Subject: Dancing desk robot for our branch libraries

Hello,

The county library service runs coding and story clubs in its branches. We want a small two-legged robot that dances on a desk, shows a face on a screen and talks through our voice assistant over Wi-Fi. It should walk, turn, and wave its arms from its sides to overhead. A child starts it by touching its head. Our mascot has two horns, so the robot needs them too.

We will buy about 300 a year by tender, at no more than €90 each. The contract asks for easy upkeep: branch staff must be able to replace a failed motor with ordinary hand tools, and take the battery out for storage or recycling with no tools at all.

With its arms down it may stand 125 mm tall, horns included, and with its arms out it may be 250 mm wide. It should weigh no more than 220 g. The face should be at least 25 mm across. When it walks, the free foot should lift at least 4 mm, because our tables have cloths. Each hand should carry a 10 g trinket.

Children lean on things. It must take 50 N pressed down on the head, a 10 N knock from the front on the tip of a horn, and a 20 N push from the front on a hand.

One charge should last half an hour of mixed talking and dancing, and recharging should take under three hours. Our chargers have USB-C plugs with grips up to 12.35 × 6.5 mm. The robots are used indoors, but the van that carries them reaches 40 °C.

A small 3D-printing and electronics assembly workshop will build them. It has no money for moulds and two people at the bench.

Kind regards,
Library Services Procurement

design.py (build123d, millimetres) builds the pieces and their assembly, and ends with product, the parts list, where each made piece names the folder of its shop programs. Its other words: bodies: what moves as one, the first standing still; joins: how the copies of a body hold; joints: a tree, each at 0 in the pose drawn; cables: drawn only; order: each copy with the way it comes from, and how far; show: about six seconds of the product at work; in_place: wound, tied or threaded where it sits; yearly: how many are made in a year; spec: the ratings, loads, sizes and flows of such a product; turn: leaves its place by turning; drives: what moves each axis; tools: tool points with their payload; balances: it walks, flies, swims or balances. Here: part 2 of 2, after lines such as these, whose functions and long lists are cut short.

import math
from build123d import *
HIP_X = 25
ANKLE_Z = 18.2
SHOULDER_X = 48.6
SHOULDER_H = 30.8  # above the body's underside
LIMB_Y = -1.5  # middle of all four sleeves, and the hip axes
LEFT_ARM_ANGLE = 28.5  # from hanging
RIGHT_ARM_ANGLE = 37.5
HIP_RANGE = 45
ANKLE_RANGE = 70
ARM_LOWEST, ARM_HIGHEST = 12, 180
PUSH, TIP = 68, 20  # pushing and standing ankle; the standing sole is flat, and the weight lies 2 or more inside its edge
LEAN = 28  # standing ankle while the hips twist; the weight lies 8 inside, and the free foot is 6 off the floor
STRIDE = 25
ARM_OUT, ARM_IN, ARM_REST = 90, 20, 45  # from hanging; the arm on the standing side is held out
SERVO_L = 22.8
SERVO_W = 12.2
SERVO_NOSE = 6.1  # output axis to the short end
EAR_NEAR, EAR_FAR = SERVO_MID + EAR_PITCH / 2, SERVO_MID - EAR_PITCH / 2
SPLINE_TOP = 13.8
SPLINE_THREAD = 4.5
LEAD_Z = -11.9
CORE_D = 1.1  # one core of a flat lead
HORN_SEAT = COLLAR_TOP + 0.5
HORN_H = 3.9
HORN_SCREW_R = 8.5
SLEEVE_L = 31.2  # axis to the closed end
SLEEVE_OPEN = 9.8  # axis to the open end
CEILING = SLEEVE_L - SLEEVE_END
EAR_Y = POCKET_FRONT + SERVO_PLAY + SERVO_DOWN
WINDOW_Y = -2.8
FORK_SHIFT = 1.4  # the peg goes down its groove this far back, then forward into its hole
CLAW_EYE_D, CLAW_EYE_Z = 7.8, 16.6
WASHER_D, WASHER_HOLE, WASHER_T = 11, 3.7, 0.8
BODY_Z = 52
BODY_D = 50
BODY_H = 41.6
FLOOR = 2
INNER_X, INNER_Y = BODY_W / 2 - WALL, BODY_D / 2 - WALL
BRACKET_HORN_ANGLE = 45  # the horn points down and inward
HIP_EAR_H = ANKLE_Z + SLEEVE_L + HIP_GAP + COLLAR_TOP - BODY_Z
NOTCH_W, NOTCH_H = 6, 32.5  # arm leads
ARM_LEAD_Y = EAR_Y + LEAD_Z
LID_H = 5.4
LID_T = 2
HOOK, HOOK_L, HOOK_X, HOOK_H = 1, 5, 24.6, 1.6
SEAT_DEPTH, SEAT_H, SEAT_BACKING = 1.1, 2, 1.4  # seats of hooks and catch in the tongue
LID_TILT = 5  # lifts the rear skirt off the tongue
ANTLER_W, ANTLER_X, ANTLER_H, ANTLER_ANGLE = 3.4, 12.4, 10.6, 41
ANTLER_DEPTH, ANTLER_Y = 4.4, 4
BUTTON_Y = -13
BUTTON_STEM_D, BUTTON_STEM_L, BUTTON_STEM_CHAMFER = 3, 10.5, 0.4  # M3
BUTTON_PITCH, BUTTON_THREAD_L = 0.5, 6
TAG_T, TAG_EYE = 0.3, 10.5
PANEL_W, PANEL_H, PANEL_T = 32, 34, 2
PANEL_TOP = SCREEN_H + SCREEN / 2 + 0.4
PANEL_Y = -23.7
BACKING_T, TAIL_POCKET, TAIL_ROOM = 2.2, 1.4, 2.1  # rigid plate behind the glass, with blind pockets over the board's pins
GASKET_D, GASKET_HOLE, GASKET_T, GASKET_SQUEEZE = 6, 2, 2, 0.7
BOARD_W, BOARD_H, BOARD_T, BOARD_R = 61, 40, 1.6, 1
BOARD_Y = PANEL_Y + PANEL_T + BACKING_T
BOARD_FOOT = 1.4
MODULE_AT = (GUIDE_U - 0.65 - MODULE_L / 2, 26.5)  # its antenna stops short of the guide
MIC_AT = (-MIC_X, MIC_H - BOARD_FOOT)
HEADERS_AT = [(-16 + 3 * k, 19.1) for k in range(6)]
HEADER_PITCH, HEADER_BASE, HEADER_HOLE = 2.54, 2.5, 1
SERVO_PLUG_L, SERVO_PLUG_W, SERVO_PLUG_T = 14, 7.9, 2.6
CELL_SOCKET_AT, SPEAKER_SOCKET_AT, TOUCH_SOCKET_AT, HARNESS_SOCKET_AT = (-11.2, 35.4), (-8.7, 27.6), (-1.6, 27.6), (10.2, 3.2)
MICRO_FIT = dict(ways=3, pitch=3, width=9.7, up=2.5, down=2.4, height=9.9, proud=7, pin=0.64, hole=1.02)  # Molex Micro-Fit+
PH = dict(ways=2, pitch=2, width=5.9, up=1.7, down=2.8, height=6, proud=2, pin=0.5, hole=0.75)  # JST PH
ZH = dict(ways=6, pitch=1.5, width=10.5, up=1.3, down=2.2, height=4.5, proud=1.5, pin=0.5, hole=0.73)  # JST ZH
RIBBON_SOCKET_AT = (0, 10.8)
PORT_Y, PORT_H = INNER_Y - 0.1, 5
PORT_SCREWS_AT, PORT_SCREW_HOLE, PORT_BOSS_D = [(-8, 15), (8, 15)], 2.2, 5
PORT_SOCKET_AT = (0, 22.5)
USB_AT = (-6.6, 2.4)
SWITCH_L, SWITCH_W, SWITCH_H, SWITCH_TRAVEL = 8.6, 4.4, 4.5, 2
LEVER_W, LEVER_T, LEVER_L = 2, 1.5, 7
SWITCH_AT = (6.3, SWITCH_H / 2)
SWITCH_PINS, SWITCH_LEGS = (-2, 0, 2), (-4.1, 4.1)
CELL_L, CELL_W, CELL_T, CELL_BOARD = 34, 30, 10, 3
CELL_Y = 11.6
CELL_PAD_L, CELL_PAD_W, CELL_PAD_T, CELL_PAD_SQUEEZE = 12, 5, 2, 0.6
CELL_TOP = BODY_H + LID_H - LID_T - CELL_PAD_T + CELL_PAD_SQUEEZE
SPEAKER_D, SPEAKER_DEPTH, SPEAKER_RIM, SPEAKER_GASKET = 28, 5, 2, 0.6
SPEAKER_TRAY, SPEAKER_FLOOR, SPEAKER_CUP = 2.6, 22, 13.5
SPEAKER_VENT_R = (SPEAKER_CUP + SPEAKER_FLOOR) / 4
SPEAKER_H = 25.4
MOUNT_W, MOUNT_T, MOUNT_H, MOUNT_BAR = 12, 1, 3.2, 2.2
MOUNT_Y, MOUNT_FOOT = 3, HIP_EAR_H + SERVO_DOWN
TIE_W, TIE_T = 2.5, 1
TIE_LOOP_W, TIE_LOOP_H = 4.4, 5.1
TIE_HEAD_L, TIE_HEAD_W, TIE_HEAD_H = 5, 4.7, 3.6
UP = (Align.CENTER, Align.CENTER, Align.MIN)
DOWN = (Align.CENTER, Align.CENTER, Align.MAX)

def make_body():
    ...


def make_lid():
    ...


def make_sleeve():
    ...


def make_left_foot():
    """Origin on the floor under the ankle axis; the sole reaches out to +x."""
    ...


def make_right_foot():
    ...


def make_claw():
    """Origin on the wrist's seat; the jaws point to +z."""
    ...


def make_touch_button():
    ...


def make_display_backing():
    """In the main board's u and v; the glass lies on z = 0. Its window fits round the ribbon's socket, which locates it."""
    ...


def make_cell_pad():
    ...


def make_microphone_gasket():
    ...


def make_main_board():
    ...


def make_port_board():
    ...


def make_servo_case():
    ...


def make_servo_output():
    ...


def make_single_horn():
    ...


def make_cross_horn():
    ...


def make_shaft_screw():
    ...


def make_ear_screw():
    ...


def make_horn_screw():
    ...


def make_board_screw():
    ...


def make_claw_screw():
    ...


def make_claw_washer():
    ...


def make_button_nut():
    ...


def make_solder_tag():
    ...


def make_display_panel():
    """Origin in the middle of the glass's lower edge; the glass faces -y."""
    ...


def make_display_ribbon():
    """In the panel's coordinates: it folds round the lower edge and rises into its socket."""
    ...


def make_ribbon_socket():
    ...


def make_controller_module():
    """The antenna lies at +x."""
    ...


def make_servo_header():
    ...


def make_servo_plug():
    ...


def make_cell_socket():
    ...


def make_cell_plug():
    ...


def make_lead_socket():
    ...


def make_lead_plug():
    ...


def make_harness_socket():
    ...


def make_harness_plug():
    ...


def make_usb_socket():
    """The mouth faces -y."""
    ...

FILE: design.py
def make_switch_body():
    with BuildPart() as body:
        Box(SWITCH_L, SWITCH_H, SWITCH_W, align=UP)
        with Locations((0, -SWITCH_H / 2, SWITCH_W / 2)):
            Box(LEVER_W + SWITCH_TRAVEL, 2, LEVER_T + 0.2, mode=Mode.SUBTRACT)
        with Locations(*[(u, 0) for u in SWITCH_PINS]):
            Box(0.6, 0.4, 3, align=DOWN)
        with Locations(*[(u, 0) for u in SWITCH_LEGS]):
            Box(0.3, 1.1, 3, align=DOWN)
    return body.part


def make_switch_lever():
    """Drawn switched on."""
    with BuildPart() as lever:
        with Locations((-SWITCH_TRAVEL / 2, 0.95 - SWITCH_H / 2, SWITCH_W / 2)):
            Box(LEVER_W, LEVER_L + 0.95, LEVER_T, align=(Align.CENTER, Align.MAX, Align.CENTER))
    return lever.part


def make_cell():
    with BuildPart() as cell:
        with Locations((-CELL_BOARD / 2, 0)):
            Box(CELL_L - CELL_BOARD, CELL_W, CELL_T, align=UP)
        fillet(cell.edges().filter_by(Axis.X), 2.5)
    return cell.part


def make_cell_protection():
    with BuildPart() as taped_board:
        with Locations(((CELL_L - CELL_BOARD) / 2, 0, CELL_T / 2)):
            Box(CELL_BOARD, CELL_W - 2, CELL_T - 2)
        fillet(taped_board.edges().filter_by(Axis.X), 1.5)
    return taped_board.part


def make_speaker_basket():
    """The rim's front lies on z = 0; the sound goes to +z."""
    a, b, g = SPEAKER_D / 2 - SPEAKER_RIM - 0.8, SPEAKER_FLOOR / 2, -SPEAKER_GASKET
    with BuildPart() as basket:
        with BuildSketch(Plane.XZ):
            r, cup, under = SPEAKER_D / 2, SPEAKER_CUP / 2, -SPEAKER_TRAY - 0.5
            Polygon((0, -SPEAKER_DEPTH), (cup, -SPEAKER_DEPTH), (cup, under), (b + 0.4, under), (a + 0.5, g - 0.5), (r, g - 0.5), (r, 0), (r - SPEAKER_RIM, 0),
                    (r - SPEAKER_RIM, g), (a, g), (b, -SPEAKER_TRAY), (0, -SPEAKER_TRAY), align=None)
        revolve(axis=Axis.Z)
        with PolarLocations(SPEAKER_VENT_R, 6):
            Hole(1.1)
        with Locations((0, SPEAKER_VENT_R, under)):  # terminal board
            Box(5, 3.6, 0.6, align=DOWN)
    return basket.part


def make_speaker_cone():
    a, g, c = SPEAKER_D / 2 - SPEAKER_RIM, -SPEAKER_GASKET, 4.8
    with BuildPart() as cone:
        with BuildSketch(Plane.XZ):
            with BuildLine():
                for up in (0, 0.25):
                    Polyline((a, g + up), (a - 2.5, g + up), (c, up - 2))
                    ThreePointArc((c, up - 2), (c / 2, up - 1.1), (0, up - 0.8))
                Line((a, g), (a, g + 0.25))
                Line((0, -0.8), (0, -0.55))
            make_face()
        revolve(axis=Axis.Z)
    return cone.part


def make_tie_mount():
    with BuildPart() as mount:
        with BuildSketch():
            RectangleRounded(MOUNT_W, MOUNT_W, 1)
        extrude(amount=MOUNT_T)
        Box(MOUNT_BAR, TIE_W + 3.5, MOUNT_H, align=UP)
        with Locations((0, 0, MOUNT_T)):
            Box(MOUNT_BAR, TIE_W + 0.5, TIE_T + 0.2, align=UP, mode=Mode.SUBTRACT)
    return mount.part


def make_cable_tie():
    """In its mount's coordinates; the tail is cut flush with the head."""
    low = MOUNT_T + TIE_T + 0.2
    with BuildPart() as tie:
        with BuildSketch(Plane.XZ):
            with Locations((0, low + TIE_LOOP_H / 2)):
                RectangleRounded(TIE_LOOP_W + 2 * TIE_T, TIE_LOOP_H + 2 * TIE_T, 0.8 + TIE_T)
                RectangleRounded(TIE_LOOP_W, TIE_LOOP_H, 0.8, mode=Mode.SUBTRACT)
        extrude(amount=TIE_W / 2, both=True)
        with BuildSketch(Plane.XY.offset(low + TIE_LOOP_H)):
            RectangleRounded(TIE_HEAD_L, TIE_HEAD_W, 1)
        extrude(amount=TIE_HEAD_H)
        with Locations((0, 0, low + TIE_LOOP_H + TIE_HEAD_H / 2)):  # the slot with the pawl
            Box(TIE_HEAD_L, TIE_W + 0.6, 2 * TIE_T, mode=Mode.SUBTRACT)
    return tie.part


# ---- Places; each pair is left, right
SIDES = (1, -1)
TRUNK = Pos(0, 0, BODY_Z)
LID = TRUNK * Pos(0, 0, BODY_H)
BOARD = TRUNK * Plane((0, BOARD_Y, BOARD_FOOT), x_dir=(-1, 0, 0), z_dir=(0, 1, 0)).location
PARTS = BOARD * Pos(0, 0, BOARD_T)
PANEL = TRUNK * Pos(0, PANEL_Y, PANEL_TOP - PANEL_H)
PORT = TRUNK * Pos(0, PORT_Y, PORT_H) * Rot(0, 0, 180)
PORT_PARTS = PORT * Pos(0, 0, BOARD_T)
CELL = TRUNK * Plane((0, CELL_Y - CELL_T / 2, CELL_TOP - CELL_W / 2), x_dir=(-1, 0, 0), z_dir=(0, 1, 0)).location
SPEAKER = TRUNK * Plane((0, INNER_Y, SPEAKER_H), x_dir=(-1, 0, 0), z_dir=(0, 1, 0)).location
TAG = LID * Pos(0, BUTTON_Y, -TAG_T) * Rot(0, 0, 180)
FLIP = Rot(180, 0, 0)
LEGS = [Pos(side * HIP_X, LIMB_Y, ANKLE_Z) for side in SIDES]
SHOULDERS = [TRUNK * Pos(side * SHOULDER_X, LIMB_Y, SHOULDER_H) for side in SIDES]
ARM_ANGLES = (LEFT_ARM_ANGLE, RIGHT_ARM_ANGLE)
ARMS = [at * Rot(0, side * (180 - angle), 0) for at, side, angle in zip(SHOULDERS, SIDES, ARM_ANGLES)]
IN_SLEEVE = Plane((0, EAR_Y, 0), x_dir=(0, 0, -1), z_dir=(0, 1, 0)).location
HIP_SERVOS = [TRUNK * Plane((side * HIP_X, LIMB_Y, HIP_EAR_H), x_dir=(0, -1, 0), z_dir=(0, 0, -1)).location for side in SIDES]
LIMB_SERVOS = [limb * IN_SLEEVE for limb in LEGS + ARMS]
FORK_HORNS = LIMB_SERVOS[:2] + [at * Rot(0, side * (90 - BRACKET_HORN_ANGLE), 0) * IN_SLEEVE for at, side in zip(SHOULDERS, SIDES)]
HORN_FACE = HORN_SEAT + HORN_H
HEADERS = [PARTS * Pos(*at) for at in HEADERS_AT]
MOUNTS = [TRUNK * Pos(side * HIP_X, MOUNT_Y, MOUNT_FOOT) * Rot(0, 0, 90) for side in SIDES]
LEAD_SOCKETS = [PARTS * Pos(*at) for at in (SPEAKER_SOCKET_AT, TOUCH_SOCKET_AT)]
HARNESS_SOCKETS = [PARTS * Pos(*HARNESS_SOCKET_AT), PORT_PARTS * Pos(*PORT_SOCKET_AT)]

if __name__ == "__main__":
    sleeve, claw, case, output = make_sleeve(), make_claw(), make_servo_case(), make_servo_output()
    single_horn, cross_horn, washer = make_single_horn(), make_cross_horn(), make_claw_washer()
    ear_screw, shaft_screw, horn_screw = make_ear_screw(), make_shaft_screw(), make_horn_screw()
    board_screw, claw_screw, tie, tie_mount = make_board_screw(), make_claw_screw(), make_cable_tie(), make_tie_mount()
    harness_socket, harness_plug = make_harness_socket(), make_harness_plug()
    header, servo_plug, lead_socket, lead_plug = make_servo_header(), make_servo_plug(), make_lead_socket(), make_lead_plug()
    assembly = Compound(children=[
        TRUNK * make_body(),  # Body-1
        LID * make_lid(),  # Lid-1
        *[at * sleeve for at in LEGS + ARMS],  # Limb sleeve
        Pos(HIP_X, LIMB_Y, 0) * make_left_foot(),  # Left foot-1
        Pos(-HIP_X, LIMB_Y, 0) * make_right_foot(),  # Right foot-1
        *[at * Pos(0, 0, SLEEVE_L) * claw for at in ARMS],  # Claw
        *[at * Pos(0, 0, CEILING) * FLIP * washer for at in ARMS],  # Claw washer
        *[at * Pos(0, 0, CEILING - WASHER_T) * FLIP * claw_screw for at in ARMS],  # Claw screw
        *[at * case for at in HIP_SERVOS + LIMB_SERVOS],  # Servo case
        *[at * output for at in HIP_SERVOS + FORK_HORNS],  # Servo output
        *[at * cross_horn for at in HIP_SERVOS],  # Cross horn
        *[at * single_horn for at in FORK_HORNS],  # Single horn
        *[at * Pos(0, 0, HORN_FACE) * shaft_screw for at in HIP_SERVOS + FORK_HORNS],  # Shaft screw
        *[at * Pos(HORN_SCREW_R, 0, HORN_FACE) * horn_screw for at in FORK_HORNS],  # Horn screw
        *[at * Pos(x, 0) * FLIP * ear_screw for at in HIP_SERVOS for x in (EAR_NEAR, EAR_FAR)],  # Ear screw
        *[at * Pos(EAR_FAR, 0) * FLIP * ear_screw for at in LIMB_SERVOS],  # Ear screw
        BOARD * make_main_board(),  # Main board-1
        PARTS * Pos(*MODULE_AT) * make_controller_module(),  # Controller module-1
        *[at * header for at in HEADERS],  # Servo header
        *[at * Pos(0, 0, HEADER_BASE) * servo_plug for at in HEADERS],  # Servo plug
        PARTS * Pos(*CELL_SOCKET_AT) * make_cell_socket(),  # Cell socket-1
        PARTS * Pos(*CELL_SOCKET_AT) * make_cell_plug(),  # Cell plug-1
        *[at * lead_socket for at in LEAD_SOCKETS],  # Lead socket
        *[at * lead_plug for at in LEAD_SOCKETS],  # Lead plug
        *[at * harness_socket for at in HARNESS_SOCKETS],  # Harness socket
        *[at * harness_plug for at in HARNESS_SOCKETS],  # Harness plug
        PORT * make_port_board(),  # Port board-1
        *[PORT_PARTS * Pos(*at) * board_screw for at in PORT_SCREWS_AT],  # Board screw
        PORT_PARTS * Pos(*USB_AT) * make_usb_socket(),  # USB socket-1
        PORT_PARTS * Pos(*SWITCH_AT) * make_switch_body(),  # Switch body-1
        PORT_PARTS * Pos(*SWITCH_AT) * make_switch_lever(),  # Switch lever-1
        BOARD * Pos(*RIBBON_SOCKET_AT) * make_ribbon_socket(),  # Ribbon socket-1
        BOARD * Pos(0, 0, -BACKING_T) * make_display_backing(),  # Display backing-1
        PANEL * make_display_panel(),  # Display panel-1
        PANEL * make_display_ribbon(),  # Display ribbon-1
        BOARD * Pos(*MIC_AT, -GASKET_T) * make_microphone_gasket(),  # Microphone gasket-1
        LID * Pos(0, CELL_Y, LID_H - LID_T - CELL_PAD_T) * make_cell_pad(),  # Cell pad-1
        CELL * make_cell(),  # Cell-1
        CELL * make_cell_protection(),  # Cell protection-1
        SPEAKER * make_speaker_basket(),  # Speaker basket-1
        SPEAKER * make_speaker_cone(),  # Speaker cone-1
        LID * Pos(0, BUTTON_Y, LID_H) * make_touch_button(),  # Touch button-1
        TAG * make_solder_tag(),  # Solder tag-1
        TAG * FLIP * make_button_nut(),  # Button nut-1
        *[at * tie_mount for at in MOUNTS],  # Tie mount
        *[at * tie for at in MOUNTS],  # Cable tie
    ])


# ---- Leads. A way is a list of (body, place, point, direction, step from core to core), the last three in the place's coordinates.
NAMES = ("left", "right")
SERVO_CORES = ("#f09018 plastic", "#c8201c plastic", "#5a3420 plastic")  # signal, plus, ground


def lead(colours, way, d=CORE_D):
    def core(k):
        for body, place, point, direction, step in way:
            at = Vector(point) + Vector(step) * (k - (len(colours) - 1) / 2)
            start, ahead = (place * Pos(at)).position, (place * Pos(at + Vector(direction).normalized())).position
            yield [body, [round(v, 2) for v in start], [round(v, 3) for v in ahead - start]]
    return [{"d": d, "finish": colour, "through": list(core(k))} for k, colour in enumerate(colours)]


def into_socket(at, kind, offset=0):
    return "trunk", PARTS, (at[0] + offset, at[1], kind["height"] + kind["proud"]), (0, 0, -1), (-kind["pitch"], 0, 0)


def servo_leads(i):
    """Hip, ankle and shoulder lead of one side, cut to length and stacked in their tie. The shoulder draws 15 out of its loop.

    The ankle lead crosses the hip at the leg's inner front corner. There it travels with the leg along the arc in the floor,
    and bends over its free length from the ankle servo to the tie.
    """
    s, c, leg, arm = SIDES[i], CORE_D, f"{NAMES[i]} leg", f"{NAMES[i]} arm"
    x, along_x, along_y, against_y = s * HIP_X, (s * c, 0, 0), (0, c, 0), (0, -c, 0)
    mouth, groove, bend = 0.5 - SERVO_NOSE, SERVO_W / 2 + 0.6, 3.2 * c

    def trunk(point, direction, step):
        return "trunk", TRUNK, point, direction, step

    def tie_to_header(layer):
        height, number = MOUNT_FOOT + MOUNT_H + (layer + 0.55) * c, (layer, 5 - layer)[i]
        goal, arch, r = -HEADERS_AT[number][0], height + 1.7, bend + layer * c
        return [trunk((x + s * 4.1, MOUNT_Y - bend - c, height - 0.2), (0, 1, 0), along_x),
                trunk((x - s * 0.6, MOUNT_Y, height + 0.4), (-s, 0, 0.2), along_y),
                trunk((goal + s * r, MOUNT_Y, arch), (-s, 0, 0), along_y),
                trunk((goal, MOUNT_Y, arch - r), (0, 0, -1), along_y),
                ("trunk", HEADERS[number], (0, 0, HEADER_BASE + SERVO_PLUG_L), (0, 0, -1), (0, -HEADER_PITCH, 0))]

    hip = [trunk((x, LIMB_Y + mouth, HIP_EAR_H - LEAD_Z), (0, -1, 0), along_x),
           trunk((x + s * 2, -11.2, MOUNT_FOOT), (s * 0.35, 0, 1), (s * 1.2, 0, 0)),
           trunk((x + s * 4.1, -6.5, MOUNT_FOOT + 3.8), (0, 1, 0), along_x), *tie_to_header(0)]
    ankle = [(leg, LEGS[i], (0, ARM_LEAD_Y, mouth), (0, 0, -1), along_y),
             (leg, LEGS[i], (s * groove / 2, ARM_LEAD_Y, mouth - groove / 2), (s, 0, 0), along_y),
             (leg, LEGS[i], (s * groove, ARM_LEAD_Y, mouth), (0, 0, 1), along_y),
             (leg, LEGS[i], (s * groove, ARM_LEAD_Y, SERVO_L - SERVO_NOSE - 0.5), (0, 0, 1), along_y),
             (leg, LEGS[i], (s * 3.8, -8.6, 22), (-s, -0.25, 1), (s * 0.7, 0.9, 0.5)),
             (leg, LEGS[i], (-s * 3.9, -10.2, SLEEVE_L), (-s * 0.45, -0.35, 1), (s * 1.2, 0, 0)),
             (leg, LEGS[i], (-s * 5, -11.6, BODY_Z - ANKLE_Z + FLOOR), (0, -0.25, 1), (s * 1.05, -0.35, 0)),
             trunk((x - s * 0.5, -13.4, MOUNT_FOOT - 2), (s * 0.35, 0.05, 1), (s * 1.2, 0, 0)),
             trunk((x + s * 4.1, -6, MOUNT_FOOT + 5), (0, 1, 0), along_x), *tie_to_header(1)]
    shoulder = [(arm, ARMS[i], (0, ARM_LEAD_Y, mouth), (0, 0, -1), against_y),
                (arm, ARMS[i], (s * 4.8, ARM_LEAD_Y, -SLEEVE_OPEN - 0.8), (s, 0, 0), against_y),
                trunk((s * INNER_X, LIMB_Y + ARM_LEAD_Y, NOTCH_H + 2.2), (-s, 0, 0.2), against_y),
                trunk((s * 22.5, LIMB_Y + ARM_LEAD_Y - 1, 40), (-s, -0.1, 0), against_y),
                trunk((s * 18.2, LIMB_Y + ARM_LEAD_Y - 2, 35.7), (0, -0.1, -1), against_y),
                trunk((s * 23, LIMB_Y + ARM_LEAD_Y - 2, 31.4), (s, 0.1, 0), against_y), *tie_to_header(2)]
    return [core for way in (hip, ankle, shoulder) for core in lead(SERVO_CORES, way)]


CELL_CORE_D = 1.8  # 18 AWG
CELL_LEAD_H, CELL_LEAD_R, STACKED = BOARD_FOOT + CELL_SOCKET_AT[1], 5.8, (0, 0, 1.9)
PROTECTION_X = (CELL_BOARD - CELL_L) / 2
CELL_LEAD = [("trunk", TRUNK, (PROTECTION_X, CELL_Y - CELL_T / 2 + 1, CELL_LEAD_H), (0, -1, 0), STACKED),  # long enough to lift the cell out before it is unplugged
             ("trunk", TRUNK, (PROTECTION_X, -1, CELL_LEAD_H), (0, -1, 0), STACKED),
             ("trunk", TRUNK, (PROTECTION_X + CELL_LEAD_R, -1 - CELL_LEAD_R, CELL_LEAD_H), (1, 0, 0), STACKED),
             ("trunk", TRUNK, (PROTECTION_X + 2 * CELL_LEAD_R, -1, CELL_LEAD_H), (0, 1, 0), STACKED),
             ("trunk", TRUNK, (PROTECTION_X + 3 * CELL_LEAD_R, CELL_LEAD_R - 1, CELL_LEAD_H), (1, 0, 0), STACKED),
             ("trunk", TRUNK, (-CELL_SOCKET_AT[0] - CELL_LEAD_R, CELL_LEAD_R - 1, CELL_LEAD_H), (1, 0, 0), (MICRO_FIT["pitch"], *STACKED[1:])),
             into_socket(CELL_SOCKET_AT, MICRO_FIT)]
SPEAKER_LEAD = [("trunk", SPEAKER, (-2.4, SPEAKER_VENT_R, -SPEAKER_TRAY - 1), (-1, 0, -0.1), (0, 1.4, 0)),  # round the cell's end
                ("trunk", TRUNK, (16.5, 18.6, 34), (1, 0, 0), (0, 0, 1)),
                ("trunk", TRUNK, (20.3, 14.8, 34), (0, -1, 0), (0, 0, 1)),
                ("trunk", TRUNK, (20.3, 2.5, 34), (0, -1, 0), (0, 0, 1)),
                ("trunk", TRUNK, (14, -3, 31.6), (-1, -0.4, -0.45), (0.3, -0.6, 0.8)),
                into_socket(SPEAKER_SOCKET_AT, PH)]
TOUCH_LEAD = [("trunk", TAG, (TAG_EYE, 0, 0), (1, 0, -0.3), (0, 0, 0)),  # long enough to lay the lid aside
              ("trunk", TRUNK, (-15.5, -11.5, 34), (0, 0.1, -1), (0, 0, 0)),
              ("trunk", TRUNK, (-10, -9, 18), (1, 0.3, 0), (0, 0, 0)),
              ("trunk", TRUNK, (-4, -3, 25), (0.5, 0.2, 1), (0, 0, 0)),
              into_socket(TOUCH_SOCKET_AT, PH, PH["pitch"] / 2)]
HARNESS_CORES = [f"{colour} plastic" for colour in ("green", "white", "black", "yellow", "#c8201c", "blue")]  # D+, D-, ground, switched, VBUS, switch's feed
HARNESS = [("trunk", HARNESS_SOCKETS[0], (0, 0, ZH["height"] + ZH["proud"]), (0, 0, 1), (ZH["pitch"], 0, 0)),
           ("trunk", TRUNK, (-8.6, -8.2, 9), (0.5, 0.1, 1), (-ZH["pitch"], 0, 0)),
           ("trunk", TRUNK, (-1.6, -3, 15.5), (0.7, 1, 0), (-ZH["pitch"], 0, 0)),
           ("trunk", HARNESS_SOCKETS[1], (0, 0, ZH["height"] + ZH["proud"]), (0, 0, -1), (ZH["pitch"], 0, 0))]

# Supply rails
#   VBAT    3.5 to 4.2 V: 12 A cell, 18 AWG, 13 A plug, 10 A fuse; charged at 0.5 A from USB-C (5 V) through the harness.
#           With all six servos stalled the robot takes 25 W; with the cell's sag that is 8.3 A at 3.7 V, and 9.1 A at 3.5 V, where the controller parks it
#   VSYS    VBAT behind a MOSFET that is on only while the controller is; the slide switch, off, stops both and cuts every drive
#   +5V_L   3 A step-up from VSYS: headers 1 left hip, 2 left ankle, 3 left shoulder; 3 x 0.7 = 2.1 A at stall
#   +5V_R   the same: headers 4 right shoulder, 5 right ankle, 6 right hip
#   +3V3    0.6 A regulator, fed by diodes from +5V_R or VBAT, so that it rides through the cell's sag: controller, display, microphone.
#           A 330 uF capacitor carries it while VSYS is switched on and the drives' capacitors charge
# Each servo has its driver and potentiometer inside; its three-core lead brings ground, 5 V through a 0.75 A resettable fuse, and a 50 Hz pulse.
# A shorted lead draws about 8 A through its rail's bypass diode, which trips that fuse in 0.2 s.
# A shunt tells the controller the drives' current: after 2 s of stall it stops the pulses, and if the current stays it cuts VSYS.
# A watchdog chip on +3V3, outside the controller, holds VSYS off whenever that stall check has not pulsed it for 1 s.
# Speaker: class-D amplifier on VSYS, first PH plug. Touch button: controller's touch input behind a TVS diode, second PH plug. Display: ribbon socket.
# USB data: from the socket past a TVS array on the port board, and through the harness to the controller.
CABLES = [*servo_leads(0), *servo_leads(1), *lead(("white plastic", "black plastic", "#c8201c plastic"), CELL_LEAD, CELL_CORE_D),
          *lead(("black plastic", "#c8201c plastic"), SPEAKER_LEAD, 0.9), *lead(("yellow plastic",), TOUCH_LEAD, 0.9), *lead(HARNESS_CORES, HARNESS, 0.8)]


def copies(name, *numbers):
    return [f"{name}-{n}" for n in numbers]


def printed(folder):
    return {"folder": folder, "material": "PLA", "finish": "#e9e8e3 plastic"}


def bought(name, material, finish, grams, **more):
    return {"bought": name, "material": material, "finish": finish, "grams": grams, **more}


SERVO = "SG90 servo, 9 g, 4.8 V, 0.7 A and 0.15 N m at stall, 260:1, slotted ears"
DISPLAY = "TFT display 1.54 inch, 240 x 240, SPI, 3.3 V 40 mA, 12-way ribbon"
POUCH = "high-rate lithium pouch cell 103034, 3.7 V, 0.8 Ah, 15 C, 12 A, with protection and thermistor"
LOUDSPEAKER = "small loudspeaker 28 x 5, 8 ohm, 1 W"
SLIDE_SWITCH = "slide switch SPDT, 8.6 x 4.4, 2 mm travel, lever 7, right angle"
FRONT, REAR, ABOVE, BELOW = [0, -1, 0], [0, 1, 0], [0, 0, 1], [0, 0, -1]
BODIES, JOINTS, DRIVES, LEG_STEPS, ARM_STEPS = {"trunk": []}, [], [], [], []
for i, (name, side) in enumerate(zip(NAMES, SIDES)):
    hip, ankle, shoulder = i + 1, i + 3, i + 5  # numbers of this side's servos
    foot = f"{name.capitalize()} foot-1"
    inward = list((ARMS[i] * Pos(0, 0, -1)).position - ARMS[i].position)  # from the claw to the sleeve's open end
    BODIES[f"{name} leg"] = [f"Limb sleeve-{i + 1}", f"Servo output-{hip}", f"Cross horn-{hip}", f"Shaft screw-{hip}", f"Servo case-{ankle}", f"Ear screw-{ankle + 2}"]
    BODIES[f"{name} foot"] = [foot, f"Servo output-{ankle}", f"Single horn-{i + 1}", f"Shaft screw-{ankle}", f"Horn screw-{i + 1}"]
    BODIES[f"{name} arm"] = [f"Limb sleeve-{i + 3}", f"Claw-{i + 1}", f"Claw washer-{i + 1}", f"Claw screw-{i + 1}", f"Servo case-{shoulder}", f"Ear screw-{shoulder + 2}"]
    JOINTS += [
        {"name": f"{name} hip", "type": "hinge", "on": "trunk", "moves": f"{name} leg", "at": [side * HIP_X, LIMB_Y, ANKLE_Z + SLEEVE_L], "axis": [0, 0, 1], "range": [-HIP_RANGE, HIP_RANGE]},
        {"name": f"{name} ankle", "type": "hinge", "on": f"{name} leg", "moves": f"{name} foot", "at": list(LEGS[i].position), "axis": [0, 1, 0], "range": [-ANKLE_RANGE, ANKLE_RANGE]},
        {"name": f"{name} shoulder", "type": "hinge", "on": "trunk", "moves": f"{name} arm", "at": list(SHOULDERS[i].position), "axis": [0, -side, 0],
         "range": [ARM_LOWEST - ARM_ANGLES[i], ARM_HIGHEST - ARM_ANGLES[i]]}]
    DRIVES += [{"joint": f"{name} {joint}", "by": [f"Servo case-{n}", f"Servo output-{n}"], "rated": 0.05, "peak": 0.15, "speed": 500, "brake": False}  # rated: a third of stall
               for joint, n in (("hip", hip), ("ankle", ankle), ("shoulder", shoulder))]
    LEG_STEPS += [
        {"group": f"{name} leg", "steps": [
            {"put": [f"Limb sleeve-{i + 1}"]},
            {"put": [f"Cross horn-{hip}"], "path": [[0, 0, -HORN_H - 0.6], [0, WINDOW_Y, 0], [side * 20, 0, 0]]}]},
        {"put": [f"@{name} leg"], "from": BELOW, "travel": 10},
        {"put": [f"Shaft screw-{hip}"], "from": BELOW, "travel": 45},
        # The servo's plug goes ahead of it, tilted forward, through the leg's end wall and the arc in the floor
        {"put": [f"Servo case-{ankle}", f"Servo output-{ankle}"], "from": BELOW, "travel": 35},
        {"put": [f"Ear screw-{ankle + 2}"], "from": FRONT, "travel": 30},
        {"put": [foot], "path": [[0, -FORK_SHIFT, 0], [0, 0, -25]]},
        {"put": [f"Single horn-{i + 1}"], "from": REAR, "travel": 8},
        {"put": [f"Shaft screw-{ankle}", f"Horn screw-{i + 1}"], "from": REAR, "travel": 10}]
    ARM_STEPS += [
        {"group": f"{name} arm", "steps": [
            {"put": [f"Limb sleeve-{i + 3}"]},
            {"put": [f"Claw-{i + 1}"], "from": [-v for v in inward], "travel": 8},
            {"put": [f"Claw washer-{i + 1}"], "from": inward, "travel": 40},
            {"put": [f"Claw screw-{i + 1}"], "from": inward, "travel": 48},
            {"put": [f"Servo case-{shoulder}", f"Servo output-{shoulder}"], "from": inward, "travel": 35},
            {"put": [f"Ear screw-{shoulder + 2}"], "from": FRONT, "travel": 30}]},
        {"put": [f"@{name} arm"], "path": [[0, FORK_SHIFT, 0], [0, 0, 45]]},
        {"put": [f"Single horn-{i + 3}"], "from": REAR, "travel": 8},
        {"put": [f"Shaft screw-{shoulder}", f"Horn screw-{i + 3}"], "from": REAR, "travel": 10}]
BODIES["switch lever"] = ["Switch lever-1"]
JOINTS.append({"name": "power", "type": "slide", "on": "trunk", "moves": "switch lever", "at": list((PORT_PARTS * Pos(*SWITCH_AT, SWITCH_W / 2)).position), "axis": [-1, 0, 0],
               "range": [0, SWITCH_TRAVEL], "holds_by": ["Switch lever-1", "Switch body-1"]})
SIX = range(1, 7)
SOCKETS = [*copies("Servo header", *SIX), "Cell socket-1", *copies("Lead socket", 1, 2), "Harness socket-1"]
PORT_SOCKETS = ["USB socket-1", "Harness socket-2"]


def pose(ankles, twist, arms, seconds):
    """Ankles and arms are left, right."""
    move = {}
    for name, ankle, arm, drawn in zip(NAMES, ankles, arms, ARM_ANGLES):
        move |= {f"{name} hip": twist, f"{name} ankle": ankle, f"{name} shoulder": arm - drawn}
    return {"move": move, "seconds": seconds}


def step(side, before, after):
    """One step on the foot of that side, with the hips' twist before and after: push off, lift, twist, land, stand up."""
    tipped, lifted = (-side * TIP, -side * PUSH)[::side], (-side * LEAN, -side * PUSH)[::side]
    arms = (ARM_OUT, ARM_IN)[::side]
    return [pose(tipped, before, arms, 0.5), pose(lifted, before, arms, 0.25), pose(lifted, after, arms, 0.4), pose(tipped, after, arms, 0.2),
            pose((0, 0), after, (ARM_REST, ARM_REST), 0.4)]


product = {
    "name": "Six-servo desktop biped robot",
    "yearly": 300,
    "pieces": {
        "Body": printed("body"),
        "Lid": printed("lid"),
        "Limb sleeve": printed("limb_sleeve"),
        "Left foot": printed("left_foot"),
        "Right foot": printed("right_foot"),
        "Claw": printed("claw"),
        "Display backing": printed("display_backing"),
        "Touch button": {"folder": "touch_button", "material": "brass C360", "finish": "brass",
                         "threads": [{"male": True, "d": BUTTON_STEM_D, "pitch": BUTTON_PITCH, "from": [0, 0, -BUTTON_STEM_L], "to": [0, 0, BUTTON_THREAD_L - BUTTON_STEM_L]}]},

        "Main board": {"folder": "main_board", "material": "FR4", "finish": "green"},
        "Port board": {"folder": "port_board", "material": "FR4", "finish": "green"},
        "Cell pad": {"folder": "cell_pad", "material": "foam", "finish": "black foam"},
        "Microphone gasket": {"folder": "microphone_gasket", "material": "foam", "finish": "black foam"},
        "Servo case": bought(SERVO, "PC", "#1f35b5 plastic", 8.3),
        "Servo output": bought(SERVO, "acetal (POM)", "white plastic", 0.3,
                               threads=[{"male": False, "d": 2, "pitch": 0.4, "from": [0, 0, SPLINE_TOP], "to": [0, 0, SPLINE_TOP - SPLINE_THREAD]}]),
        "Cross horn": bought("cross horn for a 21-tooth 4.8 mm spline, arms trimmed", "acetal (POM)", "white plastic", 0.3),
        "Single horn": bought("aluminium single-arm horn for a 21-tooth 4.8 mm spline, arm trimmed", "aluminium 6061-T6", "aluminium", 0.45),
        "Shaft screw": {"bought": "ISO7045 M2x5"},  # comes with the servo
        "Ear screw": {"bought": "TAPPING 2x8"},
        "Horn screw": {"bought": "TAPPING 2x6"},
        "Board screw": {"bought": "TAPPING 2x6"},
        "Claw screw": {"bought": "TAPPING 2.9x9.5"},
        "Claw washer": bought("large washer DIN 9021, 3.7 x 11 x 0.8, zinc steel", "mild steel", "zinc steel", 0.53),
        "Button nut": {"bought": "ISO10511 M3"},
        "Solder tag": bought("solder tag M3, straight", "brass, tinned", "tinned", 0.1),
        "Display panel": bought(DISPLAY, "glass", "#07090f plastic", 4),
        "Display ribbon": bought(DISPLAY, "polyimide", "#c8781e plastic", 0.05, flexible=True),
        "Ribbon socket": bought("FPC socket, 12 ways, 0.5 pitch", "PA6", "white plastic", 0.1),
        "Controller module": bought("ESP32-S3-WROOM-1 Wi-Fi module, 3.3 V 0.35 A", "FR4 with a nickel silver shield", "nickel", 2.4),
        "Servo header": bought("pin header 1x3, 2.54 pitch, 3 A", "brass in PA6", "black plastic", 0.2),
        "Servo plug": bought("JR plug, 3 ways, 2.54 pitch, 3 A", "PA6", "black plastic", 0.4),
        "Cell socket": bought("Micro-Fit+ socket, one row, 3 ways, 3.0 pitch, 13 A", "PA6", "black plastic", 0.7),
        "Cell plug": bought("Micro-Fit+ plug, one row, 3 ways, 3.0 pitch, 13 A", "PA6", "black plastic", 0.7),
        "Lead socket": bought("JST PH socket B2B-PH-K, 2 A", "PA6", "white plastic", 0.15),
        "Lead plug": bought("JST PH plug PHR-2, 2 A", "PA6", "white plastic", 0.1),
        "Harness socket": bought("JST ZH socket B6B-ZR, 1 A", "PA6", "white plastic", 0.2),
        "Harness plug": bought("JST ZH plug ZHR-6, 1 A", "PA6", "white plastic", 0.15),
        "USB socket": bought("USB Type-C receptacle, 16 pins, 5 V 3 A", "stainless steel", "stainless steel", 0.6),
        "Switch body": bought(SLIDE_SWITCH, "zinc steel", "zinc steel", 0.37),
        "Switch lever": bought(SLIDE_SWITCH, "acetal (POM)", "black plastic", 0.05),
        "Cell": bought(POUCH, "cell in aluminium foil", "aluminium", 18.5),
        "Cell protection": bought(POUCH, "polyimide tape over a board", "yellow", 0.9),
        "Speaker basket": bought(LOUDSPEAKER, "zinc steel", "zinc steel", 5.3),
        "Speaker cone": bought(LOUDSPEAKER, "polyester film", "black", 0.16, flexible=True),
        "Tie mount": bought("self-adhesive cable tie mount 12 x 12", "pa66", "natural white nylon", 0.2),
        "Cable tie": bought("cable tie 2.5 x 100, nylon, 80 N", "pa66", "natural white nylon", 0.15, flexible=True),
    },
    "bodies": BODIES,
    "joins": [
        ["Lid-1", "Body-1", "snap"],
        *[[f"Cross horn-{n}", f"Limb sleeve-{n}", "press"] for n in (1, 2)],
        ["Speaker basket-1", "Body-1", "glue"],
        ["Cell pad-1", "Lid-1", "glue"],
        ["Cell protection-1", "Cell-1", "glue"],
        ["Microphone gasket-1", "Main board-1", "glue"],
        *[[f"Tie mount-{n}", f"Servo case-{n}", "glue"] for n in (1, 2)],
        *[["Display backing-1", other, "glue"] for other in ("Main board-1", "Display panel-1")],
        *[[f"Cable tie-{n}", f"Tie mount-{n}", "tie"] for n in (1, 2)],
        *[[part, "Main board-1", "solder"] for part in (*SOCKETS, "Controller module-1", "Ribbon socket-1")],
        *[[part, "Port board-1", "solder"] for part in (*PORT_SOCKETS, "Switch body-1")],
        *[[f"Servo plug-{n}", f"Servo header-{n}", "press"] for n in SIX],
        *[[f"{kind} plug-{n}", f"{kind} socket-{n}", "press"] for kind in ("Lead", "Harness") for n in (1, 2)],
        ["Cell plug-1", "Cell socket-1", "press"],
    ],
    "joints": JOINTS,
    "drives": DRIVES,
    "tools": [{"on": f"Claw-{i + 1}", "at": list((at * Pos(0, 0, SLEEVE_L + CLAW_EYE_Z)).position), "payload_kg": 0.01} for i, at in enumerate(ARMS)],
    "balances": True,
    "cables": CABLES,
    "order": [
        {"put": ["Body-1"]},
        {"put": ["Servo case-1", "Servo output-1"], "from": ABOVE, "travel": 55},
        {"put": ["Servo case-2", "Servo output-2"], "from": ABOVE, "travel": 55},
        {"put": copies("Ear screw", 1, 2, 3, 4), "from": ABOVE, "travel": 50},
        {"put": copies("Tie mount", 1, 2), "from": ABOVE, "travel": 30},
        *LEG_STEPS,
        *ARM_STEPS,
        {"group": "ports", "steps": [
            {"put": ["Port board-1"]},
            {"put": PORT_SOCKETS, "from": ABOVE, "travel": 8},
            {"put": ["Switch body-1", "Switch lever-1"], "from": ABOVE, "travel": 8}]},
        {"put": ["@ports"], "path": [[0, -LEVER_L - 2.3, 0], [0, 0, 45]]},
        {"put": copies("Board screw", 1, 2), "from": ABOVE, "travel": 45},
        {"put": ["Speaker basket-1", "Speaker cone-1"], "path": [[0, -SEAT_BACKING - 0.3, 0], [0, 0, 40]]},
        {"group": "electronics", "steps": [
            {"put": ["Main board-1"]},
            {"put": ["Ribbon socket-1"], "from": FRONT, "travel": 5},
            {"put": ["Controller module-1", *SOCKETS], "from": REAR, "travel": 8},
            {"put": ["Display backing-1"], "from": FRONT, "travel": 5},
            {"put": ["Microphone gasket-1"], "from": FRONT, "travel": 5},
            # The ribbon is plugged in first, then the panel is folded over onto its backing
            {"put": ["Display panel-1", "Display ribbon-1"], "path": [[0, 0, -3], [0, -10, 0]]}]},
        {"put": ["@electronics"], "from": ABOVE, "travel": 50},
        {"put": ["Harness plug-2"], "path": [[0, 0, 45]]},
        {"put": ["Harness plug-1"], "path": [[0, 5, 0], [0, 0, 45]]},
        {"put": copies("Servo plug", *SIX), "path": [[0, 10, 0], [-5.5, 0, 0], [0, 0, 35]]},
        {"put": ["Cell plug-1", *copies("Lead plug", 1, 2)], "path": [[0, 12, 0], [0, 0, 25]]},
        {"put": copies("Cable tie", 1, 2), "in_place": "tied"},
        {"put": ["Cell-1", "Cell protection-1"], "from": ABOVE, "travel": 35},
        {"group": "lid", "steps": [
            {"put": ["Lid-1"]},
            {"put": ["Cell pad-1"], "from": BELOW, "travel": 8},
            {"put": ["Touch button-1"], "from": ABOVE, "travel": 12},
            {"put": ["Solder tag-1"], "from": BELOW, "travel": 8},
            {"put": ["Button nut-1"], "from": BELOW, "travel": 8}]},
        {"put": ["@lid"], "turn": {"at": [0, -BODY_D / 2, BODY_Z + BODY_H], "axis": [1, 0, 0], "angle": LID_TILT}, "path": [[0, -HOOK, 0], [0, 0, 14]]},
    ],
    "show": [
        *step(-1, 0, STRIDE), *step(1, STRIDE, -STRIDE), *step(-1, -STRIDE, 0),
        pose((30, -30), 0, (165, 165), 0.45), pose((0, 0), 0, (120, ARM_REST), 0.4), pose((0, 0), 0, (165, ARM_REST), 0.2), pose((0, 0), 0, ARM_ANGLES, 0.45),
    ],
    "spec": {
        "grams": 190,
        "volts": 3.7,
        "loads": [  # a hand on the lid, a knock on a horn, a knock on a claw
            {"on": "Lid-1", "newtons": 50, "way": BELOW, "at": [0, 0, BODY_Z + BODY_H + LID_H]},
            {"on": "Lid-1", "newtons": 10, "way": REAR,
             "at": [ANTLER_X + ANTLER_H / math.tan(math.radians(ANTLER_ANGLE)), ANTLER_Y, BODY_Z + BODY_H + LID_H + ANTLER_H]},
            {"on": "Claw-1", "newtons": 20, "way": REAR, "at": list((ARMS[0] * Pos(0, -CLAW_EYE_D, SLEEVE_L + CLAW_EYE_Z)).position)}],
    },
}
